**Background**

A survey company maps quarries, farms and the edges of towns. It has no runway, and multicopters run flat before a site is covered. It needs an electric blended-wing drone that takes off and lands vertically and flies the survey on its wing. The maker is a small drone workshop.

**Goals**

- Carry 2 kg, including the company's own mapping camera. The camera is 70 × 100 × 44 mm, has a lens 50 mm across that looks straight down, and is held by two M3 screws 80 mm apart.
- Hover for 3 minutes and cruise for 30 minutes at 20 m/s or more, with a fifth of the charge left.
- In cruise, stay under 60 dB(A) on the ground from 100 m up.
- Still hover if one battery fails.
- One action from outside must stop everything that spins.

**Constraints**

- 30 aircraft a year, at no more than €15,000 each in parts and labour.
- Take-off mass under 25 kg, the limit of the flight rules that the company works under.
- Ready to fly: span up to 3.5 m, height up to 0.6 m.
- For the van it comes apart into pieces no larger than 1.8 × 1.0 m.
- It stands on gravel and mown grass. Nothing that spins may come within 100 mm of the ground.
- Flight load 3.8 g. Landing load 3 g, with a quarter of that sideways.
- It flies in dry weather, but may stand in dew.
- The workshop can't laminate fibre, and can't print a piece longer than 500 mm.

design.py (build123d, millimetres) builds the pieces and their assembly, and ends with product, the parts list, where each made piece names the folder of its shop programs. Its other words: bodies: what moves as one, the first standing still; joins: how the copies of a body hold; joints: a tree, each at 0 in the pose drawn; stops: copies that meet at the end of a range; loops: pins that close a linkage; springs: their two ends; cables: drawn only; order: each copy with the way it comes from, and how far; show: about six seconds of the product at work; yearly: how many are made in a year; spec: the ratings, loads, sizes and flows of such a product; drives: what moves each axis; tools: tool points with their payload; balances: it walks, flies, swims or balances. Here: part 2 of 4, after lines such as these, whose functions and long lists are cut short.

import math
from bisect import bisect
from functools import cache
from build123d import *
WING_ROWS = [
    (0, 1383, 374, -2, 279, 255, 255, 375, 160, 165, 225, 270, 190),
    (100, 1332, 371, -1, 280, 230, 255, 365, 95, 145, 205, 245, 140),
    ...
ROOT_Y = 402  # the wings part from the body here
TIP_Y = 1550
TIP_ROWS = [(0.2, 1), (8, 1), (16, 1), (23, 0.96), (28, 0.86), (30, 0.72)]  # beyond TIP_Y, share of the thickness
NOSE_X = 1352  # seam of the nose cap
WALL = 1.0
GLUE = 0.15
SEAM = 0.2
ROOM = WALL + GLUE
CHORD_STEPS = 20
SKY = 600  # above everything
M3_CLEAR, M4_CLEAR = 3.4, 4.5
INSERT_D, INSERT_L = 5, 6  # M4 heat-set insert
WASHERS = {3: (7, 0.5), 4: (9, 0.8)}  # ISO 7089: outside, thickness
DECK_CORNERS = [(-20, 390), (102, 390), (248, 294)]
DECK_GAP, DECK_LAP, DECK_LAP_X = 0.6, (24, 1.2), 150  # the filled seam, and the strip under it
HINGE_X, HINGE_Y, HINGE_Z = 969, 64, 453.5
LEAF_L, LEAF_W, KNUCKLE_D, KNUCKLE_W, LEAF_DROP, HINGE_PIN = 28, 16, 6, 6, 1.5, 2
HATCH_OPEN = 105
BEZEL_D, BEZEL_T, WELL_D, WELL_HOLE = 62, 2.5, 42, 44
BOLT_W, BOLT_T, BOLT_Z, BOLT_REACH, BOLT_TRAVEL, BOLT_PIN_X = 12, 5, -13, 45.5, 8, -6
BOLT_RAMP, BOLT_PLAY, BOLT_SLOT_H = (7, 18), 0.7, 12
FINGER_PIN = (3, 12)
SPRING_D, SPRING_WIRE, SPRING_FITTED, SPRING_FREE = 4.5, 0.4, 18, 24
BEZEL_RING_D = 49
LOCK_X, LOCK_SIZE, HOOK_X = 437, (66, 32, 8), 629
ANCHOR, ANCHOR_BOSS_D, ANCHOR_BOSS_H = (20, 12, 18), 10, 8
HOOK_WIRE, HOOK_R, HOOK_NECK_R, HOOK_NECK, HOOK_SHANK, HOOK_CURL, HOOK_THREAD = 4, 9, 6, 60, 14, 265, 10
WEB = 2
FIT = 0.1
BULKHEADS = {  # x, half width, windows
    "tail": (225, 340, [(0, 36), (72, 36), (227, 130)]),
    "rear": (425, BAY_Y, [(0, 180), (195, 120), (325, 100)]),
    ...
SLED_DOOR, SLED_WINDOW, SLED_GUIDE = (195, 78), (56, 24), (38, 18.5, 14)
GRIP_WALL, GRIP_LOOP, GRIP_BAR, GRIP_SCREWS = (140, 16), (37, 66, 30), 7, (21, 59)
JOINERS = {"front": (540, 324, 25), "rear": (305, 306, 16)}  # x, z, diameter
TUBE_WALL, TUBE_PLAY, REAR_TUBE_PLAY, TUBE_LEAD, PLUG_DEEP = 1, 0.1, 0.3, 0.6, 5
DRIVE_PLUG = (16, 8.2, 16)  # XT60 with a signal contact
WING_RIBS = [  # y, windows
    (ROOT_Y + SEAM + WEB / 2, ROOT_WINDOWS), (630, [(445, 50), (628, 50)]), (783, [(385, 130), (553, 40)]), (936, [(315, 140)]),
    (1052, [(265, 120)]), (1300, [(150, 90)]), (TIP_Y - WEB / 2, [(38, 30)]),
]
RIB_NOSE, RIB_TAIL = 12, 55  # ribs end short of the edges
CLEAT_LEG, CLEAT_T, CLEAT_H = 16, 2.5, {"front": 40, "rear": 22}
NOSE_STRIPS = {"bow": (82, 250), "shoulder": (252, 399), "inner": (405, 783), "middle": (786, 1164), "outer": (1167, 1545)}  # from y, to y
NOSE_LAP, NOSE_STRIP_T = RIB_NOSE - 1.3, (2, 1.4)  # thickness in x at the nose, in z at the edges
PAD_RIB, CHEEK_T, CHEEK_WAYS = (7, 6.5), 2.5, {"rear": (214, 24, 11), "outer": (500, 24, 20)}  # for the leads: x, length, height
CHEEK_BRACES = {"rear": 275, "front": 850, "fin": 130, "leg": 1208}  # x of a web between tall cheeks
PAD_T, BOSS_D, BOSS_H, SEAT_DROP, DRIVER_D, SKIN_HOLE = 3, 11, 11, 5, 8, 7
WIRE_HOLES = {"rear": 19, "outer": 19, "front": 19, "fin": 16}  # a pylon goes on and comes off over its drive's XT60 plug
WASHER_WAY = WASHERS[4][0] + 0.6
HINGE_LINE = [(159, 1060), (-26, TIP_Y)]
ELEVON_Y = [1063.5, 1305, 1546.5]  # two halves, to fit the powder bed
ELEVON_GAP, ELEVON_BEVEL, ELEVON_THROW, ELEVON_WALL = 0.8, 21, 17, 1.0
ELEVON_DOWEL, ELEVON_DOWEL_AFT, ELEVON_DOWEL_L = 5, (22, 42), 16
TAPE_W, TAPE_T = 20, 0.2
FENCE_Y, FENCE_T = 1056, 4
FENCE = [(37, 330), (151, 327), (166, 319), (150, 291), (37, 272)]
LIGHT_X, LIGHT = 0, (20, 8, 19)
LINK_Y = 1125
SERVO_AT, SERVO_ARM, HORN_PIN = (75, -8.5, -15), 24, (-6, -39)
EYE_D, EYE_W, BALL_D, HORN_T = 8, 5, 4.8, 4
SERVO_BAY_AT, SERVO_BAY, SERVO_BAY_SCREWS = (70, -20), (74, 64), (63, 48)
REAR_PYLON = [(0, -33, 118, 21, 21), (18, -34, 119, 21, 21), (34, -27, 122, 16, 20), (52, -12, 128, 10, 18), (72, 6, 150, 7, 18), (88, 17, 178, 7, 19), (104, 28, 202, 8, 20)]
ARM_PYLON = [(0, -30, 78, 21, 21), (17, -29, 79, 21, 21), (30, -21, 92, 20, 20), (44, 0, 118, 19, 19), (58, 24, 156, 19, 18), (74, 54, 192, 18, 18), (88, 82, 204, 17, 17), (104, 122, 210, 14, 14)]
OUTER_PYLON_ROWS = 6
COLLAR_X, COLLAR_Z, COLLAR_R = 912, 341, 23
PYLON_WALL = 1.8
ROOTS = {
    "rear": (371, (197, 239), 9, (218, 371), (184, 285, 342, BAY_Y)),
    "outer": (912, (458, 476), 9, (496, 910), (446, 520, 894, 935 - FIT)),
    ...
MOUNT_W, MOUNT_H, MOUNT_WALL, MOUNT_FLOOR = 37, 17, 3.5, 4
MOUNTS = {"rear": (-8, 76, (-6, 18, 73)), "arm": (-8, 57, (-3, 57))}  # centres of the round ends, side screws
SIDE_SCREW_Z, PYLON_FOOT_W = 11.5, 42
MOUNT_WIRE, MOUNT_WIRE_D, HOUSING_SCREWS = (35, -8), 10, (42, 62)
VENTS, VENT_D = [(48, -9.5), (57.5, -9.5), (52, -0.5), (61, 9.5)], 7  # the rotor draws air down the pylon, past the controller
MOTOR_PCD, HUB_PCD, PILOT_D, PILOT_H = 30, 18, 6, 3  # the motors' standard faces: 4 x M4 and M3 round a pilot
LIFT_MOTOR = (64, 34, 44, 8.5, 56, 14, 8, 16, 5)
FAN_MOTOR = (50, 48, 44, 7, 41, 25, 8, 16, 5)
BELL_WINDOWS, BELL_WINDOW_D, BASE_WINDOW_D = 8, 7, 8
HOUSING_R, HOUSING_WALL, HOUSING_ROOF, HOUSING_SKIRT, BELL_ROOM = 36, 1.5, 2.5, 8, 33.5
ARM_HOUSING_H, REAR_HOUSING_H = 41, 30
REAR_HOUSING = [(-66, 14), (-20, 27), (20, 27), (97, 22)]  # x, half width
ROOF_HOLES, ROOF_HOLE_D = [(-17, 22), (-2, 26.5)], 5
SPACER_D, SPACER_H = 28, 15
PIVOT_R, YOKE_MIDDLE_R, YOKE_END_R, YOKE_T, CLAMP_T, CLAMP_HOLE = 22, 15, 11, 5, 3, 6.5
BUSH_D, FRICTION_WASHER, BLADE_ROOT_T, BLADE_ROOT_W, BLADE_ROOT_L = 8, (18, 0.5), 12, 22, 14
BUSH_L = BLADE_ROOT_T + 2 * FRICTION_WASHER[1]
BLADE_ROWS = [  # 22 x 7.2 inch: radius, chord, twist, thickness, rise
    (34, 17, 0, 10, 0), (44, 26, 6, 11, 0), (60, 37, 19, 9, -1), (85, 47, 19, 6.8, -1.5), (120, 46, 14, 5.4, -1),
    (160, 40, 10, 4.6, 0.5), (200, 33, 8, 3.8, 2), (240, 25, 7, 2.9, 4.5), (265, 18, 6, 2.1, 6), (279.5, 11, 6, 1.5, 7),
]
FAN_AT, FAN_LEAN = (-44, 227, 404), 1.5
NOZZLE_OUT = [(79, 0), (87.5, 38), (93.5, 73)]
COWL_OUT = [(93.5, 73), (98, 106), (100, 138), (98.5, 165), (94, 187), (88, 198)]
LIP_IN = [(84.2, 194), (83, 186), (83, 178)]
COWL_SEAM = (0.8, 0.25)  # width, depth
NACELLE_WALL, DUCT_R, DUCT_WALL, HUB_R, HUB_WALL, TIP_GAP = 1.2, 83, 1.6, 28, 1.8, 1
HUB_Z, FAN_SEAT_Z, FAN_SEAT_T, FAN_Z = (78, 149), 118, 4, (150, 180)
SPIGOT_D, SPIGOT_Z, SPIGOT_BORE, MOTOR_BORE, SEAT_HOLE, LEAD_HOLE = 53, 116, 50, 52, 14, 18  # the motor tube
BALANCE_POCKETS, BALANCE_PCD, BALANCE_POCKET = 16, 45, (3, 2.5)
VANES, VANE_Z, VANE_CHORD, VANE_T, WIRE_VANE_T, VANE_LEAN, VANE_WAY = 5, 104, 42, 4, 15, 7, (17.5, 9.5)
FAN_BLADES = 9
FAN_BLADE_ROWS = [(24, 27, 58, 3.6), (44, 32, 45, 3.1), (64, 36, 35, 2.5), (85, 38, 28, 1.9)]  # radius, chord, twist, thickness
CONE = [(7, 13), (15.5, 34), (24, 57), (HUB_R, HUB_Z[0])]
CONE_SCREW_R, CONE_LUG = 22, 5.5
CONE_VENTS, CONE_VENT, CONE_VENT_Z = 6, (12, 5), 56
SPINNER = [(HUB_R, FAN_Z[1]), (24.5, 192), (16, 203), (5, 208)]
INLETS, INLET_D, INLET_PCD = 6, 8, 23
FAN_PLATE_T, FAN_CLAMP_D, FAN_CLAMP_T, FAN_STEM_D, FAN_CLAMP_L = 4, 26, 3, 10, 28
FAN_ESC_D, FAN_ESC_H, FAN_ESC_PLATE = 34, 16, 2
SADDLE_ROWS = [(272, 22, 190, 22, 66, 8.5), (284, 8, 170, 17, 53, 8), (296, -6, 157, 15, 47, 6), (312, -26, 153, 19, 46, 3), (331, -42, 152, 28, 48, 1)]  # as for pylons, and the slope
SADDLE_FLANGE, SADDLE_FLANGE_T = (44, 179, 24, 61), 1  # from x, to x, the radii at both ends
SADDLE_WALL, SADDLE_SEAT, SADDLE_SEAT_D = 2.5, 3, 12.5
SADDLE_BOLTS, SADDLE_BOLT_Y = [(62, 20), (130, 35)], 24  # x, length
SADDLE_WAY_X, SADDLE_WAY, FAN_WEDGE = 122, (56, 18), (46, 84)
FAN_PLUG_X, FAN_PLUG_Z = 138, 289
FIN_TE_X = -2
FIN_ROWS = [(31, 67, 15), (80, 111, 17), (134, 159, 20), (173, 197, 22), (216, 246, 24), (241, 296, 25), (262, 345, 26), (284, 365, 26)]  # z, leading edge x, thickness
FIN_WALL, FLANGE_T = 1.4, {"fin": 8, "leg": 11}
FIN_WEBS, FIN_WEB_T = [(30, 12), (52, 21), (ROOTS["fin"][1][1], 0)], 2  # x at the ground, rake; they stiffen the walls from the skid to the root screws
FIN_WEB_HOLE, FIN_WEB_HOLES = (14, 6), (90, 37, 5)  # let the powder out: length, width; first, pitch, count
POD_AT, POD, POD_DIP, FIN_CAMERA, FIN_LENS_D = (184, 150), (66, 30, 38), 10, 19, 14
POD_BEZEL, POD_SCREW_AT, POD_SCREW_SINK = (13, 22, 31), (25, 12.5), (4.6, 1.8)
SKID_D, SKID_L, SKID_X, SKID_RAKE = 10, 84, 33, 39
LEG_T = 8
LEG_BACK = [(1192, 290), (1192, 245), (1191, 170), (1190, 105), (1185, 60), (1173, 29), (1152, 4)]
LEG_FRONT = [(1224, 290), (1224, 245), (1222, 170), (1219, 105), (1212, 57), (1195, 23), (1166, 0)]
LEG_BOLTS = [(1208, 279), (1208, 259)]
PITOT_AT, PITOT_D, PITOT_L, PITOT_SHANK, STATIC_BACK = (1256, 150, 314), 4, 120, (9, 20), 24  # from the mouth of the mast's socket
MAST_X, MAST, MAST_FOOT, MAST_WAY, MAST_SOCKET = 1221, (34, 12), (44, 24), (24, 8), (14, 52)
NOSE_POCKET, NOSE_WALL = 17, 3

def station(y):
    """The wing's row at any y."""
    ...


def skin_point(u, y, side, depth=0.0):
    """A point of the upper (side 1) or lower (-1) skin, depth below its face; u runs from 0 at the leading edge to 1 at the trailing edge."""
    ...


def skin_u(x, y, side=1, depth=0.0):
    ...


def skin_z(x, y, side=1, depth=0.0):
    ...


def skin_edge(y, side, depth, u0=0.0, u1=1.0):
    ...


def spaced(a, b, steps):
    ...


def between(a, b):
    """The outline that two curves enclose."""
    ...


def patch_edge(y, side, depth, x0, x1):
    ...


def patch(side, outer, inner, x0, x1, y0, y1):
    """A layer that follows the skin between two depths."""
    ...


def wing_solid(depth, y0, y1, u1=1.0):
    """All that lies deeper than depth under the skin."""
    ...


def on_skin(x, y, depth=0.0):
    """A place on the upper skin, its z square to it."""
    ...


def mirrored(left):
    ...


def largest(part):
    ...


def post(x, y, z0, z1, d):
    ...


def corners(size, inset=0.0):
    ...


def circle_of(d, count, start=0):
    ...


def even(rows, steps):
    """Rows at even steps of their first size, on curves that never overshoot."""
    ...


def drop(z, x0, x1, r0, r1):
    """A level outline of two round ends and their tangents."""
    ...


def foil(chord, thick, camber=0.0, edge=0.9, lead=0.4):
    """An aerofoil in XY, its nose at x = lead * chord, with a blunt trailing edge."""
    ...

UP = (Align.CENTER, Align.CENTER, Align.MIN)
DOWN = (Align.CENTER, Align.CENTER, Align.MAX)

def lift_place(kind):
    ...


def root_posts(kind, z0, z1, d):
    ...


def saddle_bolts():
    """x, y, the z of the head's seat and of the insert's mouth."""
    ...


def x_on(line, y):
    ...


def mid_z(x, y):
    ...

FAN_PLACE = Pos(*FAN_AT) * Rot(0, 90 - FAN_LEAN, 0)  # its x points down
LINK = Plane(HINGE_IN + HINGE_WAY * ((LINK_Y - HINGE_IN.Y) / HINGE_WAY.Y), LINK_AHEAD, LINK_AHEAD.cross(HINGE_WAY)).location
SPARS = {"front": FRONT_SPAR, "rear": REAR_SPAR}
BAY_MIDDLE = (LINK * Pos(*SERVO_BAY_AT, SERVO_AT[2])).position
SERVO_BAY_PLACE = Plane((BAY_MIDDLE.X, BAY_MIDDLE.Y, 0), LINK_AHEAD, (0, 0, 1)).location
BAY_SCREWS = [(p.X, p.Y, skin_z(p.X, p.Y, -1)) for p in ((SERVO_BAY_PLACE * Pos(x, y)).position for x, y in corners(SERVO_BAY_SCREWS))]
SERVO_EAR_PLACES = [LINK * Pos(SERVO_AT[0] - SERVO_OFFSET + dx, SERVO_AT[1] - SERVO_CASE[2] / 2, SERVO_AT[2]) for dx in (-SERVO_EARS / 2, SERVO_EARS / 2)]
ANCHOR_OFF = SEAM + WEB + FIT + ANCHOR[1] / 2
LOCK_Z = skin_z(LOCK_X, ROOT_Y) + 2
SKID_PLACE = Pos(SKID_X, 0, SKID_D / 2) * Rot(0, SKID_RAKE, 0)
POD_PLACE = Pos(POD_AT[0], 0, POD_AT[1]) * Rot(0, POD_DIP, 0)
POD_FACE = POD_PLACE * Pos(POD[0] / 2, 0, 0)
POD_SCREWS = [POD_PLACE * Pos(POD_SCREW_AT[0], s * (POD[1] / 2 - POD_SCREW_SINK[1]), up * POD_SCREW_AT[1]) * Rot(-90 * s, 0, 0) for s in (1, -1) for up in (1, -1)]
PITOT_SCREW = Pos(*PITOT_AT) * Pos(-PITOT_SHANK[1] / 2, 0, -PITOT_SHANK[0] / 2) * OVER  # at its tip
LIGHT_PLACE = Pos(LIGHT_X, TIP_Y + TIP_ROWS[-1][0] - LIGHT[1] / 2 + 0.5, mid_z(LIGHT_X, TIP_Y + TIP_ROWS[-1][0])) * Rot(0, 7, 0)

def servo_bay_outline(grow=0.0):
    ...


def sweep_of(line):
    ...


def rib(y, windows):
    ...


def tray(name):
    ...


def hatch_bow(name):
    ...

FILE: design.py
def make_middle_rib():
    return rib(*WING_RIBS[2])


def make_pylon_rib():
    return rib(*WING_RIBS[3])


def make_fence_rib():
    return rib(*WING_RIBS[4])


def make_outer_rib():
    return rib(*WING_RIBS[5])


def make_tip_rib():
    return rib(*WING_RIBS[6])


def make_avionics_tray():
    return tray("avionics")


def make_power_tray():
    return tray("power")


def make_rear_bow():
    return hatch_bow("rear")


def make_middle_bow():
    return hatch_bow("middle")


def make_front_bow():
    return hatch_bow("front")


# ================================================================ hard points and fittings
@cache
def hard_point(kind):
    # A pad inside the lower skin with four insert bosses; two ribs lead their load to cheeks that are bonded to both skins and a frame
    _, xs, _, wire, (x0, x1, y0, y1) = ROOTS[kind]
    with BuildPart() as cheeks:
        for y in (y0, y1 - CHEEK_T):
            add(Solid.make_loft([between(patch_edge(v, 1, ROOM, x0, x1), patch_edge(v, -1, ROOM + 1.5, x0, x1)) for v in (y, y + CHEEK_T)]))
        if kind in CHEEK_WAYS:
            x, *size = CHEEK_WAYS[kind]
            with BuildSketch(Plane.XZ.offset(-y0)), Locations((x, mid_z(x, y0) + 1.5)):
                SlotOverall(*size)
            extrude(amount=2 * CHEEK_T, both=True, mode=Mode.SUBTRACT)
    with BuildPart() as point:
        add(root_posts(kind, -SEAT_DROP, BOSS_H, BOSS_D))
        add(wing_solid(ROOM + PAD_T / 2, y0 - 5, y1 + 5, 0.985), mode=Mode.INTERSECT)
        add(patch(-1, ROOM, ROOM + PAD_T + 1, x0 + 1, NOSE_X if kind == "front" else x1 - 1, y0 + 1, y1 - 1))
        if kind == "front":  # only its outer corner follows the leading edge
            split(bisect_by=Plane.YZ.offset(x1 - 1), keep=Keep.BOTTOM)
        for x in xs:
            spots = [(x, y) for y in spaced(y0 + 1.5, y1 - 1.5, 8) if x < station(y)[0] - 1.5 * RIB_NOSE]
            low = [(*p, skin_z(*p, -1, ROOM + 2)) for p in spots]
            high = [(*p, min(z + PAD_RIB[1], skin_z(*p, 1, 2 * ROOM))) for *p, z in low]
            extrude(Face(between(Edge.make_spline(low), Edge.make_spline(high))), PAD_RIB[0] / 2, both=True)
        add(cheeks.part)
        if x := CHEEK_BRACES.get(kind):
            low, high = (Edge.make_spline([(x, y, skin_z(x, y, side, ROOM + gap)) for y in spaced(y0 + 1.5, y1 - 1.5, 8)]) for side, gap in ((-1, 2), (1, 1)))
            extrude(Face(between(low, high)), CHEEK_T / 2, both=True)
        add(root_posts(kind, -SEAT_DROP, BOSS_H, M4_CLEAR), mode=Mode.SUBTRACT)
        add(root_posts(kind, BOSS_H - INSERT_L, SKY, INSERT_D), mode=Mode.SUBTRACT)
        if wire:
            add(post(*wire, 0, SKY, WIRE_HOLES[kind]), mode=Mode.SUBTRACT)
    return point.part


@cache
def make_left_fan_hard_point():
    # Fills the thin tail between the shells, so that the saddle's bolts can't crush it
    (x0, _), (x1, _) = SADDLE_BOLTS
    x_end = BULKHEADS["tail"][0] - WEB / 2 - FIT
    with BuildPart() as point:
        with BuildSketch():
            with Locations((x0 - BOSS_D / 2 - 2, FAN_AT[1])):
                RectangleRounded(*FAN_WEDGE, 8, align=(Align.MIN, Align.CENTER))
            with Locations((x0, FAN_AT[1] + SADDLE_BOLT_Y), (x0, FAN_AT[1] - SADDLE_BOLT_Y)):
                Rectangle(x_end - x0, 5, align=(Align.MIN, Align.CENTER))
                with Locations(((x1 - x0) / 2 + BOSS_D, 0)):
                    SlotCenterToCenter(x1 - x0, BOSS_D + 4)
            with Locations((FAN_PLUG_X + DRIVE_PLUG[2] / 2, FAN_AT[1])):
                Rectangle(DRIVE_PLUG[2] - 2, 2 * SADDLE_BOLT_Y)
        extrude(amount=SKY)
        with Locations((FAN_PLUG_X, FAN_AT[1], FAN_PLUG_Z - DRIVE_PLUG[1] / 2 - FIT)):
            Box(2 * DRIVE_PLUG[2], DRIVE_PLUG[0] + 0.5, 30, align=UP, mode=Mode.SUBTRACT)  # the socket's seat
        add(wing_solid(ROOM, FAN_AT[1] - 50, FAN_AT[1] + 50, 0.995), mode=Mode.INTERSECT)
        for x, y, seat, _ in saddle_bolts():
            add(post(x, y, seat, mid_z(x, y), SADDLE_SEAT_D))
            add(post(x, y, 0, SKY, M4_CLEAR), mode=Mode.SUBTRACT)
    return point.part


def make_anchor():
    # Bonded to a root rib, with its boss through the skin, or to a rail of the sled
    with BuildPart() as anchor:
        Cylinder(ANCHOR_BOSS_D / 2, ANCHOR_BOSS_H, align=DOWN)
        chamfer(anchor.edges().sort_by(Axis.Z)[-1], 0.4)
        with Locations((0, 0, -ANCHOR_BOSS_H)):
            Box(*ANCHOR, align=DOWN)
        Cylinder(INSERT_D / 2, INSERT_L + 3, align=DOWN, mode=Mode.SUBTRACT)
    return anchor.part


def make_sled_grip():
    # Stops the packs at the rear; three fingers hook behind its bar to draw the sled
    length, width, height = GRIP_LOOP
    with BuildPart() as grip:
        with BuildSketch(Plane.XZ) as side:
            Polygon((-length / 2, 0), (length / 2, 0), (length / 2, GRIP_WALL[1]), (1.5 * GRIP_BAR - length / 2, height), (-length / 2, height), align=None)
            fillet(side.vertices().group_by(Axis.Y)[-1], 3)
        extrude(amount=width / 2, both=True)
        Box(length, width - 2 * GRIP_BAR, height, align=UP, mode=Mode.SUBTRACT)
        with Locations((GRIP_BAR / 2 + 1.5 - length / 2, 0, height - GRIP_BAR / 2 - 1.5)):
            Cylinder(GRIP_BAR / 2 + 0.5, width - GRIP_BAR, rotation=(90, 0, 0))
        with Locations(((length - PAD_T) / 2, 0, 0)):
            Box(PAD_T, *GRIP_WALL, align=UP)
        with Locations(*corners(GRIP_SCREWS)):
            Cylinder(2.3 / 2, 10, align=UP, mode=Mode.SUBTRACT)
    return grip.part


def make_sled_guide():
    # A ramp on each longeron steers the packs, and so the sled's tongues into their slots
    length, width, height = SLED_GUIDE
    with BuildPart() as guide:
        with BuildSketch():
            Polygon((0, 0), (-length, 0), (-length, -2), (-length / 3, -width), (0, -width), align=None)
        extrude(amount=height / 2, both=True)
    return guide.part


def spar_cleat(name):
    # Leads a spar's shear into a rib that sits on the joiners
    angle = 90 + math.degrees(sweep_of(SPARS[name]))
    with BuildPart() as cleat:
        with BuildSketch():
            Rectangle(CLEAT_LEG, CLEAT_T, align=(Align.MIN, Align.MIN))
            Rectangle(CLEAT_LEG, CLEAT_T, rotation=angle, align=(Align.MIN, Align.MAX))
            Polygon((0, 0), (CLEAT_LEG / 2, 0), circle_of(CLEAT_LEG, 1, angle)[0], align=None)
        extrude(amount=CLEAT_H[name] / 2, both=True)
    return cleat.part


def nose_strip_section(y):
    ends = {side: skin_u(station(y)[0] - NOSE_LAP, y, side, ROOM) for side in (1, -1)}
    shares = spaced(-1, 1, 12)
    outer = [skin_point(abs(t) * ends[side], y, side, ROOM) for t in shares for side in [1 if t > 0 else -1]]
    inner = [point - Vector(NOSE_STRIP_T[0] * (1 - t * t), 0, NOSE_STRIP_T[1] * t) for t, point in zip(shares, outer)]
    return between(*(Edge.make_spline(points, parameters=list(range(len(shares)))) for points in (outer, inner)))


@cache
def nose_strip(name):
    # Lies inside the leading edge; both skins are drawn onto it and lap on it
    with BuildPart() as strip:
        add(Solid.make_loft([nose_strip_section(y) for y in spaced(*NOSE_STRIPS[name], 14)]))
    return strip.part


@cache
def make_left_deck_lap():
    # Bridges the seam between tail deck and upper shell from below
    seam, (width, thick) = [corner[::-1] for corner in DECK_CORNERS[1:]], DECK_LAP
    x0, x1 = DECK_LAP_X, BULKHEADS["tail"][0] - WEB / 2 - 0.5
    y0, y1 = x_on(seam, x0), x_on(seam, x1)
    pad_x, _, pad_y, _ = ROOTS["rear"][4]
    with BuildPart() as lap:
        add(patch(1, ROOM, ROOM + thick, x0 - 5, x1 + 5, y1 - width, y0 + width / 2 + 3))
        with BuildSketch():
            Polygon((x0, y0 - width / 2), (x1, y1 - width / 2), (x1, y1 + width / 2), (x0, y0 + width / 2), align=None)
            with Locations((pad_x - 0.5, pad_y - 0.5)):
                Rectangle(width, width, align=(Align.MIN, Align.MIN), mode=Mode.SUBTRACT)
        extrude(amount=SKY, mode=Mode.INTERSECT)
    return lap.part


def make_pitot_mast():
    # Holds the probe ahead of the leading edge; the probe draws out of it with both hoses
    _, y, z = PITOT_AT
    mouth = Plane(PITOT_AT, z_dir=(-1, 0, 0))
    with BuildPart() as mast:
        add(patch(-1, -2, WALL, MAST_X - 30, MAST_X + 30, y - 14, y + 14))
        with BuildSketch(), Locations((MAST_X, y)):
            SlotOverall(*MAST_FOOT)
        extrude(amount=SKY, mode=Mode.INTERSECT)
        with BuildSketch(Plane((MAST_X, y, z))):
            SlotOverall(*MAST)
        extrude(amount=mid_z(MAST_X, y) - z)
        add(wing_solid(-GLUE, y - 30, y + 30, 0.5), mode=Mode.SUBTRACT)
        with Locations(mouth):
            Cylinder(MAST_SOCKET[0] / 2, MAST_SOCKET[1] + 2, align=UP)
        with Locations(PITOT_SCREW):
            Cylinder(3, 5.5, align=UP)
            Cylinder(0.85, 12, mode=Mode.SUBTRACT)
        with Locations(mouth):
            Cylinder(PITOT_SHANK[0] / 2 + FIT, MAST_SOCKET[1] - 3, align=UP, mode=Mode.SUBTRACT)
        with BuildSketch(Plane((MAST_X, y, z))):
            SlotOverall(*MAST_WAY)
        extrude(amount=SKY, mode=Mode.SUBTRACT)
    return mast.part


@cache
def make_left_wing_lock():
    """Bridges the root seam and sits over one boss of the body and one of the wing."""
    length, width, height = LOCK_SIZE
    seat = Plane(on_skin(LOCK_X, ROOT_Y))
    with BuildPart() as lock:
        for z, share in ((-2, 1), (height / 2, 1), (height - 1, 0.94), (height, 0.86)):
            with BuildSketch(seat.offset(z)):
                Ellipse(share * length / 2, share * width / 2)
        loft(ruled=True)
        add(wing_solid(-GLUE, ROOT_Y - 30, ROOT_Y + 30), mode=Mode.SUBTRACT)
        for y in (ROOT_Y - ANCHOR_OFF, ROOT_Y + ANCHOR_OFF):
            add(post(LOCK_X, y, 0, LOCK_Z, ANCHOR_BOSS_D + 0.3), mode=Mode.SUBTRACT)
            add(post(LOCK_X, y, 0, SKY, M4_CLEAR), mode=Mode.SUBTRACT)
            add(post(LOCK_X, y, LOCK_Z + 2, SKY, DRIVER_D), mode=Mode.SUBTRACT)
    return lock.part


def make_hook():
    # The aircraft hangs on both to check its balance: 200 MPa, so the wire is bright drawn to a yield of 450, which its grade's name can't say
    with BuildPart() as hook:
        with BuildLine(Plane.XZ) as path:
            shank = Line((0, -HOOK_THREAD), (0, HOOK_SHANK - HOOK_THREAD))
            neck = JernArc(shank @ 1, shank % 1, HOOK_NECK_R, -HOOK_NECK)
            JernArc(neck @ 1, neck % 1, HOOK_R, HOOK_CURL)
        with BuildSketch(Plane.XY.offset(-HOOK_THREAD)):
            Circle(HOOK_WIRE / 2)
        sweep(path=path.line)
    return hook.part


def make_nose_cap():
    with BuildPart() as spigot:
        add(wing_solid(WALL + FIT, -100, 100, 0.3))
        with Locations((NOSE_X - 4, 0, 0)):
            Box(12, 120, SKY, align=UP, mode=Mode.INTERSECT)
    with BuildPart() as cap:
        add(wing_solid(0, -100, 100, 0.3))
        split(bisect_by=Plane.YZ.offset(NOSE_X + 3 * SEAM))
        add(spigot.part)
        add(wing_solid(NOSE_WALL, -100, 100, 0.3).split(Plane.YZ.offset(NOSE_X + NOSE_POCKET), Keep.BOTTOM), mode=Mode.SUBTRACT)
    return cap.part


@cache
def hinge_leaf(way):
    """way 1: the forked leaf on the body, with the horns that stop the hatch; -1: the leaf on the hatch."""
    pivot = Pos(HINGE_X, HINGE_Y, HINGE_Z)
    with BuildPart() as leaf:
        with Locations(pivot):
            Cylinder(KNUCKLE_D / 2, LEAF_W if way > 0 else KNUCKLE_W, rotation=(90, 0, 0))
            with Locations((way * 3.5, 0, -0.5)):
                Box(5, LEAF_W if way > 0 else KNUCKLE_W, 8, align=DOWN)
        if way > 0:
            with Locations(pivot * Rot(0, HATCH_OPEN, 0) * Pos(-3.25, 0, -LEAF_DROP)):
                Box(6.5, LEAF_W, 3, align=UP)
            with Locations(pivot):
                Box(20, KNUCKLE_W + 0.6, 20, mode=Mode.SUBTRACT)
        with BuildSketch(Plane(pivot * Pos(way * (LEAF_L + 3.5) / 2, 0, -LEAF_DROP))) as plate:
            Rectangle(LEAF_L - 3.5, LEAF_W)
            fillet(plate.vertices().group_by(Axis.X)[-1 if way > 0 else 0], 6)
        extrude(amount=-7)
        add(wing_solid(-GLUE, HINGE_Y - 20, HINGE_Y + 20), mode=Mode.SUBTRACT)
        with Locations(pivot):
            Cylinder(HINGE_PIN / 2 + (FIT / 2 if way > 0 else FIT), 2 * LEAF_W, rotation=(90, 0, 0), mode=Mode.SUBTRACT)
    return leaf.part


def make_latch_cup():
    with BuildPart() as cup:
        Cylinder(BEZEL_D / 2, BEZEL_T, align=UP)
        chamfer(cup.edges().sort_by(Axis.Z)[-1], 1.5)
        Cylinder(WELL_D / 2, BOLT_T - BOLT_Z, align=DOWN)
        chamfer(cup.edges().sort_by(Axis.Z)[0], 0.8)
        with BuildSketch(Plane.XY.offset(BEZEL_T)):
            Ellipse(17, 18)
        extrude(amount=BOLT_Z + 2, mode=Mode.SUBTRACT)  # the finger's well
        with BuildSketch(Plane.XY.offset(BEZEL_T)):
            Circle(BEZEL_RING_D / 2)
            Circle(BEZEL_RING_D / 2 - 1, mode=Mode.SUBTRACT)
        extrude(amount=-0.6, mode=Mode.SUBTRACT)
        with Locations((SPRING_FITTED, 0, BOLT_Z)):
            Box(WELL_D, BOLT_W + 0.5, BOLT_T + 0.5, align=(Align.MAX, Align.CENTER, Align.CENTER), mode=Mode.SUBTRACT)
        with Locations((BOLT_PIN_X + BOLT_TRAVEL / 2, 0, BOLT_Z)):
            Box(BOLT_TRAVEL + FINGER_PIN[0], FINGER_PIN[0] + 0.6, 10, align=UP, mode=Mode.SUBTRACT)  # its ends stop the finger pin
        with Locations((SPRING_FITTED, 0, BOLT_Z)):
            Cylinder(SPRING_D / 2 - SPRING_WIRE - 0.25, SPRING_FITTED - BOLT_TRAVEL - 0.5, rotation=(0, -90, 0), align=UP)  # guides the spring
    return cup.part


def make_latch_bolt():
    """Its ramp lets the hatch be pushed shut."""
    top, tip = BOLT_T / 2, -BOLT_REACH
    heel_x, heel_z = tip + BOLT_RAMP[0], top - 1.6 - BOLT_RAMP[1]
    with BuildPart() as bolt:
        with BuildSketch(Plane.XZ):
            Polygon((0, -top), (0, top), (tip + 1, top), (tip, top - 0.8), (tip, top - 1.6), (heel_x, heel_z), (heel_x + 3, heel_z), (heel_x + 6, -top), align=None)
        extrude(amount=BOLT_W / 2, both=True)
        add(post(BOLT_PIN_X, 0, 1 - BOLT_T / 2, BOLT_T, FINGER_PIN[0] + FIT), mode=Mode.SUBTRACT)
    return bolt.part


def make_latch_spring():
    return tube(SPRING_D, SPRING_D - 2 * SPRING_WIRE, SPRING_FITTED)


def socket_plug(name):
    # Closes a wing's socket and stops the joiner
    d = JOINERS[name][2]
    with BuildPart() as plug:
        Cylinder(d / 2 - 0.05, PLUG_DEEP, align=DOWN)
        chamfer(plug.edges().sort_by(Axis.Z)[0], 0.3)
        Cylinder(d / 2 + TUBE_WALL, 1.5, align=UP)
        Cylinder(2, 20, mode=Mode.SUBTRACT)  # vent
    return plug.part


# ================================================================ wing tips, fences and elevons
def tip_section(y, share, depth=0.0, u0=0.0, u1=1.0):
    sides = [[skin_point(u, y, side, depth) for u in spaced(u0, u1, CHORD_STEPS)] for side in (1, -1)]
    curves = [[(a + b) / 2 + (a - b) * (side * share / 2) for a, b in zip(*sides)] for side in (1, -1)]
    return between(*(Edge.make_spline(c, parameters=list(range(CHORD_STEPS + 1))) for c in curves))


@cache
def make_left_wing_tip():
    wire_x = WING_RIBS[-1][1][0][0]
    with BuildPart() as tip:
        add(Solid.make_loft([tip_section(TIP_Y + dy, share) for dy, share in TIP_ROWS]))
        add(Solid.make_loft([tip_section(TIP_Y + dy, 1, 1.5, 0.15, 0.92) for dy in (2, 11, 20)]), mode=Mode.SUBTRACT)
        with Locations(LIGHT_PLACE):
            Box(LIGHT[0] + 2 * FIT, LIGHT[1], 40, mode=Mode.SUBTRACT)
            Cylinder(4, 20, rotation=(90, 0, 0), mode=Mode.SUBTRACT)
        with Locations((wire_x, TIP_Y, mid_z(wire_x, TIP_Y))):
            Cylinder(6, 10, rotation=(90, 0, 0), mode=Mode.SUBTRACT)  # the light's lead
    return tip.part


@cache
def make_left_fence():
    with BuildPart() as fence:
        with BuildSketch(Plane.XZ.offset(-FENCE_Y)):
            Polygon(*FENCE[::-1], align=None)
        extrude(amount=FENCE_T / 2, both=True)
        add(wing_solid(-GLUE, FENCE_Y - 20, FENCE_Y + 20), mode=Mode.SUBTRACT)
    return largest(fence.part)


def elevon_section(y, depth=0.0):
    x = x_on(HINGE_LINE, y) - ELEVON_GAP - 1.5 * depth
    bevel = (skin_z(x, y) - skin_z(x, y, -1)) * math.tan(math.radians(ELEVON_BEVEL))
    end = skin_u(station(y)[2] + 10 * depth, y)
    return between(skin_edge(y, 1, depth, skin_u(x, y), end), skin_edge(y, -1, depth, skin_u(x - bevel, y), end))


def elevon_dowels(y):
    return [Pos(x, y, mid_z(x, y)) * Rot(90, 0, 0) for x in (x_on(HINGE_LINE, y) - aft for aft in ELEVON_DOWEL_AFT)]


def elevon_half(y0, y1):
    with BuildPart() as half:
        add(Solid.make_loft([elevon_section(y) for y in spaced(y0, y1, 6)]))
        add(Solid.make_loft([elevon_section(y, ELEVON_WALL) for y in spaced(y0 + 4, y1 - 4, 6)]), mode=Mode.SUBTRACT)
        with Locations(*elevon_dowels(y0), *elevon_dowels(y1)):
            Cylinder(ELEVON_DOWEL / 2 + 0.05, ELEVON_DOWEL_L + 2, mode=Mode.SUBTRACT)  # for the dowels, and the powder's way out
    return half.part


@cache
def make_left_inner_elevon():
    x, z = HORN_PIN
    with BuildPart() as horn:
        with BuildSketch(Plane(LINK * Pos(0, -EYE_W / 2, 0) * Rot(90, 0, 0))):
            Polygon((x + 3, z + 3), (-16, -16), (-52, -12), (x - 2, z - 4), align=None)
            with Locations(HORN_PIN):
                Circle(5)
                Circle(2, mode=Mode.SUBTRACT)  # M3 insert
        extrude(amount=HORN_T)
        add(wing_solid(ELEVON_WALL / 2, LINK_Y - 50, LINK_Y + 20), mode=Mode.SUBTRACT)
    with BuildPart() as elevon:
        add(elevon_half(ELEVON_Y[0], ELEVON_Y[1] - 0.05))
        add(largest(horn.part))
    return elevon.part


@cache
def make_left_outer_elevon():
    return elevon_half(ELEVON_Y[1] + 0.05, ELEVON_Y[2])


@cache
def make_left_hinge_tape():
    edge = lambda y, depth: patch_edge(y, 1, depth, x_on(HINGE_LINE, y) - TAPE_W / 2, x_on(HINGE_LINE, y) + TAPE_W / 2)
    with BuildPart() as tape:
        add(Solid.make_loft([between(edge(y, -FIT - TAPE_T), edge(y, -FIT)) for y in spaced(ELEVON_Y[0], ELEVON_Y[2], 12)]))
    return tape.part


def servo_bay_layer(outer, inner):
    return patch(-1, outer, inner, BAY_MIDDLE.X - 70, BAY_MIDDLE.X + 70, BAY_MIDDLE.Y - 70, BAY_MIDDLE.Y + 70)


@cache
def make_left_servo_frame():
    # Bonded inside the lower skin
    with BuildPart() as frame:
        add(servo_bay_layer(ROOM, ROOM + 2))
        with BuildSketch():
            add(servo_bay_outline(7))
            with Locations(SERVO_BAY_PLACE):
                RectangleRounded(SERVO_BAY_SCREWS[0] - 9, SERVO_BAY[1] - 8, 3, mode=Mode.SUBTRACT)
        extrude(amount=SKY, mode=Mode.INTERSECT)
        for x, y, z in BAY_SCREWS:
            add(post(x, y, z + ROOM + 1, z + 9, 6))
            add(post(x, y, 0, SKY, 1.7), mode=Mode.SUBTRACT)
    return frame.part


@cache
def make_left_servo_cover():
    # Lies flush in the lower skin and carries the servo on two posts
    with BuildPart() as posts:
        with Locations(*[place * Pos(0, 0, -1) for place in SERVO_EAR_PLACES]):
            Box(6, 16, 30, align=DOWN)
            Cylinder(0.85, 9, align=DOWN, mode=Mode.SUBTRACT)
        add(wing_solid(WALL / 2, BAY_MIDDLE.Y - 50, BAY_MIDDLE.Y + 50), mode=Mode.INTERSECT)
    with BuildPart() as cover:
        add(servo_bay_layer(0, WALL + FIT))
        extrude(servo_bay_outline(), SKY, mode=Mode.INTERSECT)
        add(posts.part)
        for x, y, z in BAY_SCREWS:
            add(post(x, y, z - 1, z + WALL / 2, 6))
            add(post(x, y, 0, SKY, 2.4), mode=Mode.SUBTRACT)
        with Locations(LINK * Pos(SERVO_AT[0], -1, SERVO_AT[2])):
            Box(34, 13, 30, align=DOWN, mode=Mode.SUBTRACT)  # the arm's slot
    return cover.part


# ================================================================ pylons and lift drives
def bolted(kind, outside, room=None, roof=PAD_T):
    """Fits a pylon, fin or shoe to the lower skin: a closed root, four screw bosses, and ways for the driver and the wires."""
    y, _, _, wire, _ = ROOTS[kind]
    with BuildPart() as part:
        add(outside)
        if room:
            add(largest(room - wing_solid(-roof, y - 44, y + 44)), mode=Mode.SUBTRACT)
        add(root_posts(kind, -SEAT_DROP, SEAT_DROP, BOSS_D))
        add(wing_solid(-SEAM, y - 48, y + 48), mode=Mode.SUBTRACT)
        add(root_posts(kind, -110, -SEAT_DROP, WASHER_WAY), mode=Mode.SUBTRACT)
        add(root_posts(kind, -SEAT_DROP - 1, BOSS_H, M4_CLEAR), mode=Mode.SUBTRACT)
        if wire:
            z = skin_z(*wire, -1)
            add(post(*wire, z - 14, z + 12, WIRE_HOLES[kind] - 1), mode=Mode.SUBTRACT)
    return largest(part.part)

def mount_outline(kind, grow=0.0):
    x0, x1, _ = MOUNTS[kind]
    with BuildSketch() as outline:
        with Locations(((x0 + x1) / 2, 0)):
            SlotCenterToCenter(x1 - x0, MOUNT_W + 2 * grow)
    return outline.sketch


def side_screws(kind):
    return [Pos(x, s * (PYLON_FOOT_W / 2 - 0.4), SIDE_SCREW_Z) * Rot(-90 * s, 0, 0) for s in (1, -1) for x in MOUNTS[kind][2]]


@cache
def pylon(kind):
    mount = "rear" if kind == "rear" else "arm"
    rows = even({"rear": REAR_PYLON, "front": ARM_PYLON, "outer": ARM_PYLON[:OUTER_PYLON_ROWS]}[kind], 14)
    inner = []
    for before, (z, x0, x1, r0, r1), after in zip(rows, rows[1:], rows[2:]):
        walls = [PYLON_WALL * math.hypot(1, (after[k] - before[k]) / (after[0] - before[0])) for k in (1, 2)]
        ledge = 1.7 * max(0, min(1, (2 * MOUNT_H - z) / MOUNT_H))  # the mount's shoulder
        inner.append(drop(z, x0 + walls[0] + ledge, x1 - walls[1] - ledge, r0 - PYLON_WALL - ledge, r1 - PYLON_WALL - ledge))
    place = lift_place(kind)
    with BuildPart() as outside:
        if kind == "front":  # the collar on the leading edge
            with Locations((COLLAR_X, ROOTS[kind][0], COLLAR_Z)):
                Cylinder(COLLAR_R, 120, rotation=(0, 90, 0), align=UP)
            add(wing_solid(-2, ROOTS[kind][0] - 40, ROOTS[kind][0] + 40, 0.6), mode=Mode.INTERSECT)
        add(Solid.make_loft([drop(*row) for row in rows]).moved(place))
        if kind == "rear":  # it ends inside the thin tail
            split(bisect_by=Plane.XY.offset(station(ROOTS[kind][0])[3] + 0.3), keep=Keep.BOTTOM)
    with BuildPart() as part:
        add(bolted(kind, outside.part, Solid.make_loft(inner).moved(place)))
        extrude(mount_outline(mount, FIT).moved(place), MOUNT_H, both=True, mode=Mode.SUBTRACT)
        with Locations(*[place * screw for screw in side_screws(mount)]):
            Cylinder(M3_CLEAR / 2, 8, mode=Mode.SUBTRACT)
            Cylinder(WASHERS[3][0] / 2 + 0.3, 3, align=UP, mode=Mode.SUBTRACT)  # spot faces
    return part.part


def motor_mount(kind):
    # A tray in the pylon's foot: it carries the motor below and cools the controller inside
    with BuildPart() as mount:
        extrude(mount_outline(kind), MOUNT_H)
        chamfer(mount.edges().group_by(Axis.Z)[-1], 0.4)
        extrude(mount_outline(kind, -MOUNT_WALL).moved(Pos(0, 0, MOUNT_FLOOR)), MOUNT_H, mode=Mode.SUBTRACT)
        with BuildSketch():
            with Locations(*circle_of(MOTOR_PCD, 4, 45)):
                Circle(M4_CLEAR / 2)
            with Locations((0, 0), *VENTS):
                Circle(VENT_D / 2)
            with Locations(MOUNT_WIRE):
                Circle(MOUNT_WIRE_D / 2)
            with Locations(*[(x, 0) for x in HOUSING_SCREWS]):
                Circle(3 / 2)  # M3
        extrude(amount=MOUNT_FLOOR, mode=Mode.SUBTRACT)
        with Locations(*side_screws(kind)):
            Cylinder(3 / 2, 16, mode=Mode.SUBTRACT)  # M3
    return mount.part


def housing_cuts(height):
    """Room for the motor, its leads, the cooling air, the two screws and their driver."""
    with BuildPart() as cuts:
        add(post(0, 0, -height - 1, -HOUSING_SKIRT, 2 * BELL_ROOM))
        add(post(0, 0, -height, 1, LIFT_MOTOR[2] + 0.6))
        with BuildSketch(), Locations(Rot(0, 0, math.degrees(math.atan2(*MOUNT_WIRE[::-1])))):
            SlotCenterToCenter(2 * math.hypot(*MOUNT_WIRE), MOUNT_WIRE_D + 1)
            split(bisect_by=Plane.YZ)
        extrude(amount=-HOUSING_SKIRT - 1)
        add([post(x, y, -height - 1, 1, VENT_D) for x, y in VENTS])
        for x in HOUSING_SCREWS:
            add(post(x, 0, -height, 1, M3_CLEAR))
            add(post(x, 0, -height - 1, -HOUSING_ROOF, 6.5))
    return cuts.part


def make_arm_housing():
    _, x0, x1, r0, r1 = ARM_PYLON[0]
    outline = lambda z, inset=0: drop(z, inset - HOUSING_R, x1 + 1 - inset, HOUSING_R - inset, r1 + 1 - inset)
    with BuildPart() as housing:
        extrude(Face(outline(-HOUSING_SKIRT)), ARM_HOUSING_H - HOUSING_SKIRT, dir=(0, 0, -1))
        fillet(housing.edges().group_by(Axis.Z)[0], 1.5)
        add(Solid.make_loft([outline(-HOUSING_SKIRT), drop(0, x0, x1, r0, r1)]))
        extrude(Face(outline(-HOUSING_SKIRT, HOUSING_WALL)), ARM_HOUSING_H - HOUSING_SKIRT - HOUSING_WALL, dir=(0, 0, -1), mode=Mode.SUBTRACT)
        add(housing_cuts(ARM_HOUSING_H), mode=Mode.SUBTRACT)
        with BuildSketch(Plane.YZ):
            with Locations((0, -(ARM_HOUSING_H + HOUSING_SKIRT) / 2)):
                RectangleRounded(54, ARM_HOUSING_H - HOUSING_SKIRT - 7, 2)
        extrude(amount=-HOUSING_R, mode=Mode.SUBTRACT)  # the bell stands in the wind
    return housing.part


def make_rear_housing():
    x_front, r_front = REAR_HOUSING[-1]
    with BuildSketch() as plan:
        Polygon(*[(x, -y) for x, y in REAR_HOUSING], *REAR_HOUSING[::-1], align=None)
        with Locations((x_front, 0)):
            Circle(r_front - 0.2)
    with BuildSketch() as hollow:
        add(plan.sketch)
        offset(amount=-HOUSING_WALL)
    with BuildPart() as housing:
        extrude(plan.sketch, -REAR_HOUSING_H)
        chamfer(housing.edges().group_by(Axis.Z)[0].filter_by(GeomType.LINE).group_by(Axis.X)[1], 2)
        extrude(hollow.sketch.moved(Pos(0, 0, -HOUSING_ROOF)), 2 * HOUSING_ROOF - REAR_HOUSING_H, mode=Mode.SUBTRACT)
        Cylinder(BELL_ROOM - 1, HOUSING_SKIRT, align=DOWN)
        add(housing_cuts(REAR_HOUSING_H), mode=Mode.SUBTRACT)
        with Locations(*[(x, s * y) for x, y in ROOF_HOLES for s in (1, -1)]):
            Cylinder(ROOF_HOLE_D / 2, HOUSING_SKIRT, align=DOWN, mode=Mode.SUBTRACT)  # air for the windings
    return housing.part


def yoke_outline():
    with BuildSketch() as outline:
        add(Face(drop(0, -YOKE_MIDDLE_R, PIVOT_R + YOKE_END_R, YOKE_MIDDLE_R, YOKE_END_R)))
        split(bisect_by=Plane.YZ)
        mirror(about=Plane.YZ)
    return outline.sketch


def make_propeller_hub():
    """Yoke and clamp plate of the bought propeller; its pivot screws squeeze each blade between two friction washers."""
    pivots = circle_of(2 * PIVOT_R, 2)
    with BuildPart() as hub:
        extrude(yoke_outline(), YOKE_T, dir=(0, 0, 1))
        extrude(yoke_outline().moved(Pos(0, 0, YOKE_T + BUSH_L)), CLAMP_T, dir=(0, 0, 1))
        for x, y in pivots:
            add(post(x, y, YOKE_T, YOKE_T + BUSH_L, BUSH_D))
            for z in (YOKE_T, YOKE_T + BUSH_L - FRICTION_WASHER[1]):
                add(post(x, y, z, z + FRICTION_WASHER[1], FRICTION_WASHER[0]))
            add(screw("button", 4, CLAMP_T).moved(Pos(x, y, YOKE_T + BUSH_L + CLAMP_T)))
        Hole(PILOT_D / 2)
        for x, y in circle_of(HUB_PCD, 2, 90):
            add(post(x, y, 0, YOKE_T, M3_CLEAR), mode=Mode.SUBTRACT)
            add(post(x, y, YOKE_T, SKY, CLAMP_HOLE), mode=Mode.SUBTRACT)
    return hub.part


def make_rotor_spacer():
    """Brings the rotor out below the deep housing of an arm pylon."""
    with BuildPart() as spacer:
        Cylinder(PILOT_D / 2 - 0.02, SPACER_H + PILOT_H, align=UP)
        chamfer(spacer.edges().sort_by(Axis.Z)[-1], 0.3)
        Cylinder(SPACER_D / 2, SPACER_H, align=UP)
        Cylinder(PILOT_D / 2, PILOT_H + 1, align=UP, mode=Mode.SUBTRACT)
        with Locations(*circle_of(HUB_PCD, 2, 90)):
            Hole(M3_CLEAR / 2)
    return spacer.part


@cache
def make_anticlockwise_blade():
    """Lies along x from the rotor's axis."""
    sections = [Plane((r, 0, rise), (0, 1, 0), (1, 0, 0)).location * Rot(0, 0, twist) * foil(chord, thick, 0.035 * min(1, (r - BLADE_ROWS[0][0]) / 30)) for r, chord, twist, thick, rise in even(BLADE_ROWS, 20)]
    with BuildPart() as blade:
        with BuildSketch():
            with Locations((PIVOT_R + BLADE_ROOT_L / 2, 0)):
                SlotCenterToCenter(BLADE_ROOT_L, BLADE_ROOT_W)
        extrude(amount=BLADE_ROOT_T / 2, both=True)
        add(Solid.make_loft(sections))
        with Locations((PIVOT_R, 0)):
            Hole(BUSH_D / 2 + 0.02)
    return blade.part


def make_clockwise_blade():
    return mirrored(make_anticlockwise_blade())


# ================================================================ cruise fans
def thinner(points, by):
    return [(r - by, z) for r, z in points]


def make_cowl():
    """The nacelle's outer skin with the inlet lip."""
    (r_lip, z_lip), z_duct = COWL_OUT[-1], LIP_IN[-1][1]
    with BuildPart() as cowl:
        with BuildSketch(Plane.XZ):
            with BuildLine():
                outer = Spline(*COWL_OUT, *LIP_IN)
                inner = Spline(*thinner(COWL_OUT[:-1], NACELLE_WALL), (r_lip - 0.2, z_lip - 2), (LIP_IN[0][0] + 1.5, LIP_IN[0][1] - 1), *thinner(LIP_IN[1:], -DUCT_WALL))
                Line(outer @ 0, inner @ 0)
                Line(outer @ 1, inner @ 1)
            make_face()
            r = DUCT_R + DUCT_WALL + FIT
            Polygon((r, z_duct - 7), (r + 0.5, z_duct - 8), (r + 1.5, z_duct - 8), (r + 1.5, z_duct + 2), (r - 1, z_duct + 5), (r - 1, z_duct), (r, z_duct), align=None)  # collar for the duct
        revolve(axis=Axis.Z)
        extrude(vane_way(), 40, mode=Mode.SUBTRACT)
        for s in (1, -1):
            floor, above = (Edge.make_spline([(0, s * r, z) for r, z in thinner(COWL_OUT + LIP_IN, depth)]).trim(0.01, 0.78) for depth in (COWL_SEAM[1], -1))
            extrude(Face(between(floor, above)), COWL_SEAM[0] / 2, both=True, mode=Mode.SUBTRACT)
    return cowl.part


def make_nozzle():
    (r_exit, _), (r_mid, z_mid), (r_seam, z_seam) = NOZZLE_OUT
    with BuildPart() as nozzle:
        with BuildSketch(Plane.XZ):
            with BuildLine():
                Spline(*NOZZLE_OUT)
                inner = Spline((r_exit + 1.2, 10), (r_mid - NACELLE_WALL, z_mid), (r_seam - NACELLE_WALL, z_seam))
                Line(inner @ 1, NOZZLE_OUT[-1])
                Polyline(NOZZLE_OUT[0], (r_exit - 1.6, 0), (DUCT_R, z_seam), (DUCT_R + NACELLE_WALL, z_seam), (r_exit + 0.4, 10), inner @ 0)
            make_face()
        revolve(axis=Axis.Z)
    return nozzle.part


def vane_place(k):
    """At the duct's wall: z points outward along a vane, x forward. All lean but the lowest, which carries the wires."""
    return Rot(0, 0, 360 * k / VANES) * Pos(DUCT_R, 0, VANE_Z) * Rot(0, 0, VANE_LEAN if k else 0) * Plane((0, 0, 0), (0, 0, 1), (1, 0, 0)).location


def vane_way():
    """Wide enough for the controller's plug."""
    with BuildSketch(Plane(vane_place(0))) as way:
        RectangleRounded(*VANE_WAY, 2.5)
    return way.sketch


def make_vane_ring():
    # Duct, five vanes and the collar that holds the motor tube
    (r_seam, z_seam), z_front = NOZZLE_OUT[-1], LIP_IN[-1][1]
    r_rim = r_seam - NACELLE_WALL - GLUE
    with BuildPart() as ring:
        for k in range(VANES):
            extrude(Face(vane_place(k) * Pos(0, 0, 3) * foil(VANE_CHORD, VANE_T if k else WIRE_VANE_T, -0.04 if k else 0)), DUCT_R - 15, dir=-Plane(vane_place(k)).z_dir)
        Cylinder(DUCT_R + DUCT_WALL / 2, SKY, mode=Mode.INTERSECT)
        add(post(0, 0, HUB_Z[0] + FIT, SPIGOT_Z, 2 * HUB_R))
        with BuildSketch(Plane.YZ):
            r = DUCT_R + DUCT_WALL
            Polygon((DUCT_R, z_seam + FIT), (r_rim - 1.6, z_seam + FIT), (r_rim - 2.4, z_seam - 6), (r_rim - 1, z_seam - 6), (r_rim, z_seam), (r_rim, z_seam + 4), (r_rim - 1.5, z_seam + 4),
                    (r_rim - 1.5, z_seam + 2), (r, z_seam + 2), (r, z_front - FIT), (DUCT_R, z_front - FIT), align=None)
        revolve(axis=Axis.Z)
        add(post(0, 0, 0, SPIGOT_Z, SPIGOT_D + 2 * FIT), mode=Mode.SUBTRACT)
        add(post(0, 0, SPIGOT_Z, SKY, 2 * (HUB_R + FIT)), mode=Mode.SUBTRACT)
        extrude(vane_way(), DUCT_R - HUB_R + 6, both=True, mode=Mode.SUBTRACT)
    return ring.part


def make_motor_tube():
    # Carries motor and controller, and gives their heat to the fan's jet
    z_rear, z_seat = HUB_Z[0] + FAN_ESC_PLATE, FAN_SEAT_Z - FAN_SEAT_T
    with BuildPart() as part:
        add(post(0, 0, z_rear, SPIGOT_Z, SPIGOT_D))
        chamfer(part.edges().sort_by(Axis.Z)[0], 0.3)
        add(post(0, 0, SPIGOT_Z, HUB_Z[1], 2 * HUB_R))
        add(post(0, 0, z_rear, z_seat, SPIGOT_BORE), mode=Mode.SUBTRACT)
        add(post(0, 0, FAN_SEAT_Z, HUB_Z[1], MOTOR_BORE), mode=Mode.SUBTRACT)
        with BuildSketch(Plane.XY.offset(z_seat)):
            Circle(SEAT_HOLE / 2)
            with Locations(*circle_of(MOTOR_PCD, 4, 45)):
                Circle(M4_CLEAR / 2)
            with Locations(*circle_of(MOTOR_PCD, 4)):
                Circle(BASE_WINDOW_D / 2)  # cooling air and the motor's leads
            with Locations(*circle_of(2 * CONE_SCREW_R, 2, 90)):
                Circle(3 / 2)  # M3
        extrude(amount=FAN_SEAT_T, mode=Mode.SUBTRACT)
        with Locations((0, 0, VANE_Z)):
            Cylinder(LEAD_HOLE / 2, HUB_R, rotation=(0, 90, 0), align=UP, mode=Mode.SUBTRACT)
    return part.part


def make_fan_rotor():
    # Nine blades on a cup over the motor's bell. It is balanced on its motor to grade G6.3, with tungsten putty in a ring of pockets
    z_plate = FAN_SEAT_Z + FAN_MOTOR[1]
    blade = Solid.make_loft([Plane((r, 0, sum(FAN_Z) / 2 - 0.5), (0, 1, 0), (1, 0, 0)).location * Rot(0, 0, twist) * foil(chord, thick, 0.05, lead=0.5) for r, chord, twist, thick in FAN_BLADE_ROWS])
    with BuildPart() as trimmed:
        add(blade)
        Cylinder(DUCT_R - TIP_GAP, SKY, rotation=(0, 0, 180), mode=Mode.INTERSECT)
    with BuildPart() as rotor:
        add(post(0, 0, *FAN_Z, 2 * HUB_R))
        with PolarLocations(0, FAN_BLADES):
            add(trimmed.part)
        add(post(0, 0, 0, z_plate, 2 * (HUB_R - 2)), mode=Mode.SUBTRACT)
        add(post(0, 0, z_plate + FAN_PLATE_T, SKY, 2 * (HUB_R - 3)), mode=Mode.SUBTRACT)
        with BuildSketch():
            Circle(PILOT_D / 2)
            with Locations(*circle_of(HUB_PCD, 4)):
                Circle(M3_CLEAR / 2)
            with Locations(*bell_windows(FAN_MOTOR)):
                Circle(BELL_WINDOW_D / 2)
        extrude(amount=SKY, mode=Mode.SUBTRACT)
        with BuildSketch(Plane.XY.offset(z_plate + FAN_PLATE_T)), Locations(*circle_of(BALANCE_PCD, BALANCE_POCKETS, 180 / BALANCE_POCKETS)):
            Circle(BALANCE_POCKET[0] / 2)
        extrude(amount=-BALANCE_POCKET[1], mode=Mode.SUBTRACT)
    return rotor.part


def make_fan_clamp():
    # Spreads the hub screws' load, and its stem takes the spinner's screw
    with BuildPart() as clamp:
        Cylinder(FAN_STEM_D / 2, FAN_CLAMP_L, align=UP)
        chamfer(clamp.edges().sort_by(Axis.Z)[-1], 0.5)
        Cylinder(FAN_CLAMP_D / 2, FAN_CLAMP_T, align=UP)
        with Locations(*circle_of(HUB_PCD, 4)):
            Hole(M3_CLEAR / 2)
        add(post(0, 0, FAN_CLAMP_L - 8, FAN_CLAMP_L, 3), mode=Mode.SUBTRACT)  # M3
        add(post(0, 0, FAN_CLAMP_L - 10, FAN_CLAMP_L, 2.5), mode=Mode.SUBTRACT)
    return clamp.part


def make_spinner():
    # Ram air enters round its nose and goes on through the motor's windings
    (r0, z0), (r1, z1), (r2, z2), (r3, z3) = SPINNER
    z_stem = FAN_SEAT_Z + FAN_MOTOR[1] + FAN_PLATE_T + FAN_CLAMP_L
    with BuildPart() as spinner:
        with BuildSketch(Plane.XZ):
            with BuildLine():
                Spline(*SPINNER)
                inner = Spline((r0 - 1.8, z0 + 2), (r1 - 1.5, z1 - 0.5), (r2 - 1, z2 - 1.2), (r3, z3 - 1.8))
                Polyline(SPINNER[0], (r0 - 3.15, z0), (r0 - 3.15, z0 - 3.5), (r0 - 3.6, z0 - 4), (r0 - 4.6, z0 - 4), (r0 - 4.6, z0 + 2), inner @ 0)
                Polyline(SPINNER[-1], (3, z3), (3, z_stem + 4), (M3_CLEAR / 2, z_stem + 4), (M3_CLEAR / 2, z_stem), (r3, z_stem), inner @ 1)
            make_face()
        revolve(axis=Axis.Z)
        with BuildSketch(), Locations(*circle_of(INLET_PCD, INLETS, 30)):
            Circle(INLET_D / 2)
        extrude(amount=SKY, mode=Mode.SUBTRACT)
    return spinner.part


def cone_solid(inset):
    with BuildPart() as solid:
        with BuildSketch(Plane.XZ):
            with BuildLine():
                side = Spline(*thinner(CONE, inset))
                Polyline(side @ 1, (0, CONE[-1][1]), (0, CONE[0][1]), side @ 0)
            make_face()
        revolve(axis=Axis.Z)
    return solid.part


def make_tail_cone():
    """Open at its tip, and slotted, for the motor's cooling air."""
    spots = circle_of(2 * CONE_SCREW_R, 2, 90)
    with BuildPart() as cone:
        add(cone_solid(0))
        add(cone_solid(HUB_WALL), mode=Mode.SUBTRACT)
        for x, y in spots:
            add(post(x, y, HUB_Z[0] - CONE_LUG, HUB_Z[0], 9))
            add(post(x, y, 0, SKY, M3_CLEAR), mode=Mode.SUBTRACT)
            add(post(x, y, 0, HUB_Z[0] - CONE_LUG, 6), mode=Mode.SUBTRACT)
        for x, y in circle_of(2, CONE_VENTS):
            with BuildSketch(Plane((0, 0, CONE_VENT_Z), (0, 0, 1), (x, y, 0))):
                SlotOverall(*CONE_VENT)
            extrude(amount=HUB_R, mode=Mode.SUBTRACT)
    return cone.part


def nacelle_solid():
    with BuildPart() as solid:
        with BuildSketch(Plane.YZ):
            with BuildLine():
                nozzle = Spline(*thinner(NOZZLE_OUT, -GLUE))
                cowl = Spline(*thinner(COWL_OUT + LIP_IN, -GLUE))
                Polyline(cowl @ 1, (0, LIP_IN[-1][1]), (0, -10), (NOZZLE_OUT[0][0], -10), nozzle @ 0)
            make_face()
        revolve(axis=Axis.Z)
    return solid.part.moved(FAN_PLACE)


@cache
def make_left_saddle():
    y = FAN_AT[1]
    form = lambda w: Solid.make_loft([Pos(0, y, z) * Rot(0, -slope, 0) * drop(0, x0 + 2 * w, x1 - w, r0 - w, r1 - w) for z, x0, x1, r0, r1, slope in SADDLE_ROWS])
    with BuildPart() as hollow:
        add(form(SADDLE_WALL))
        with BuildSketch():
            with Locations(*[(x, y + s * (SADDLE_BOLT_Y + 30)) for x, _ in SADDLE_BOLTS for s in (1, -1)]):
                SlotCenterToCenter(60, BOSS_D, rotation=90)
        extrude(amount=SKY, mode=Mode.SUBTRACT)
    with BuildPart() as saddle:
        add(patch(1, -FIT - SADDLE_FLANGE_T, WALL, SADDLE_FLANGE[0] - 5, SADDLE_FLANGE[1] + 5, y - 70, y + 70))
        extrude(Face(Pos(0, y) * drop(0, *SADDLE_FLANGE)), SKY, dir=(0, 0, 1), mode=Mode.INTERSECT)
        add(form(0))
        add(hollow.part, mode=Mode.SUBTRACT)
        split(bisect_by=Plane.XY.offset(SADDLE_ROWS[1][0] + 0.5))
        add(wing_solid(-FIT, y - 80, y + 80), mode=Mode.SUBTRACT)
        add(nacelle_solid(), mode=Mode.SUBTRACT)
        for x, y_bolt, _, mouth in saddle_bolts():
            add(post(x, y_bolt, 0, mouth + INSERT_L + 2, INSERT_D), mode=Mode.SUBTRACT)
    return largest(saddle.part)


# ================================================================ fin, leg and outriggers
def root_flange(kind):
    _, (x0, x1), half = ROOTS[kind][:3]
    with BuildPart() as flange:
        add(patch(-1, -FLANGE_T[kind], WALL, x0 - 20, x1 + 20, -half - 15, half + 15))
        with BuildSketch():
            with Locations(((x0 + x1) / 2, 0)):
                RectangleRounded(x1 - x0 + 18, 2 * half + 16, 8)
        extrude(amount=SKY, mode=Mode.INTERSECT)
    return flange.part


def make_fin():
    rows = even(FIN_ROWS, 16)
    section = lambda z, x0, x1, thick, edge: Pos(x1, 0, z) * foil(x1 - x0, thick, edge=edge, lead=0)
    room = Solid.make_loft([section(z, FIN_TE_X + 0.07 * x, x - 4 * FIN_WALL, thick - 2 * FIN_WALL, 0.8) for z, x, thick in rows[2:]])
    skid_socket = post(0, 0, SKID_L / 2 - 4, SKID_L, SKID_D + 5).moved(SKID_PLACE)
    first, pitch, count = FIN_WEB_HOLES
    with BuildPart() as cells:
        add(room)
        add(skid_socket, mode=Mode.SUBTRACT)
        with BuildSketch(*[Pos(x, 0, 0) * Rot(0, rake, 0) * Plane.YZ.location for x, rake in FIN_WEBS]):
            Rectangle(2 * FIN_ROWS[-1][2], SKY, align=(Align.CENTER, Align.MIN))
            with Locations(*[(0, first + k * pitch) for k in range(count)]):
                SlotOverall(*FIN_WEB_HOLE, rotation=90, mode=Mode.SUBTRACT)
        extrude(amount=FIN_WEB_T / 2, both=True, mode=Mode.SUBTRACT)
    with BuildPart() as outside:
        add(Solid.make_loft([section(z, FIN_TE_X, x, thick, 1.6) for z, x, thick in rows]))
        split(bisect_by=Plane.XY.offset(WING_ROWS[0][4]), keep=Keep.BOTTOM)
        with BuildPart(POD_PLACE) as pod:
            Box(*POD)
            fillet(pod.edges(), 4)
        add(skid_socket)
        add(root_flange("fin"))
    with BuildPart() as fin:
        add(bolted("fin", outside.part, cells.part, FLANGE_T["fin"] - 1))
        with Locations(SKID_PLACE):
            Cylinder(SKID_D / 2 + FIT, SKID_L - SKID_D / 2, align=UP, mode=Mode.SUBTRACT)
        with Locations(POD_FACE * Rot(0, 90, 0)):  # the camera's pocket and its lead
            Box(POD_BEZEL[2] + 2 * FIT, POD_BEZEL[1] + 2 * FIT, POD_BEZEL[0] + FIT, align=DOWN, mode=Mode.SUBTRACT)
            Box(FIN_CAMERA + 2 * FIT, FIN_CAMERA + 2 * FIT, FIN_CAMERA + 4, align=DOWN, mode=Mode.SUBTRACT)
            Cylinder(4.5, POD[0], align=DOWN, mode=Mode.SUBTRACT)
        with Locations(*POD_SCREWS):
            Cylinder(POD_SCREW_SINK[0] / 2, POD_SCREW_SINK[1], align=UP, mode=Mode.SUBTRACT)
            Cylinder(1.2, 6, mode=Mode.SUBTRACT)
    return fin.part


def make_camera_bezel():
    """Keeps the pilot's camera in the fin's pod."""
    with BuildPart() as bezel:
        with Locations(POD_FACE):
            Box(*POD_BEZEL, align=(Align.MAX, Align.CENTER, Align.CENTER))
        with Locations(POD_FACE * Rot(0, 90, 0) * Pos(0, 0, -4)):
            Box(FIN_CAMERA + 2 * FIT, FIN_CAMERA + 2 * FIT, FIN_CAMERA, align=DOWN, mode=Mode.SUBTRACT)
            Cylinder(FIN_LENS_D / 2 + 2 * FIT, POD_BEZEL[0], mode=Mode.SUBTRACT)
        with Locations(*POD_SCREWS):
            Cylinder(0.85, POD[1], mode=Mode.SUBTRACT)
    return bezel.part


def make_skid():
    with BuildPart() as skid:
        with BuildSketch(Plane.XZ):
            with BuildLine():
                r, top = SKID_D / 2, SKID_L - SKID_D / 2
                RadiusArc((0, -r), (r, 0), -r)
                Polyline((r, 0), (r, top), (0, top), (0, -r))
            make_face()
        revolve(axis=Axis.Z)
    return skid.part


def leg_outline():
    with BuildSketch() as outline:
        with BuildLine():
            Spline(*LEG_BACK)
            Polyline(LEG_BACK[-1], (LEG_BACK[-1][0], 0), LEG_FRONT[-1])
            Spline(*LEG_FRONT[::-1])
            Line(LEG_FRONT[0], LEG_BACK[0])
        make_face()
    return outline.sketch


def make_forward_leg():
    with BuildPart() as leg:
        extrude(leg_outline(), LEG_T / 2, both=True)
        with Locations(*LEG_BOLTS):
            Hole(M4_CLEAR / 2)
    return leg.part
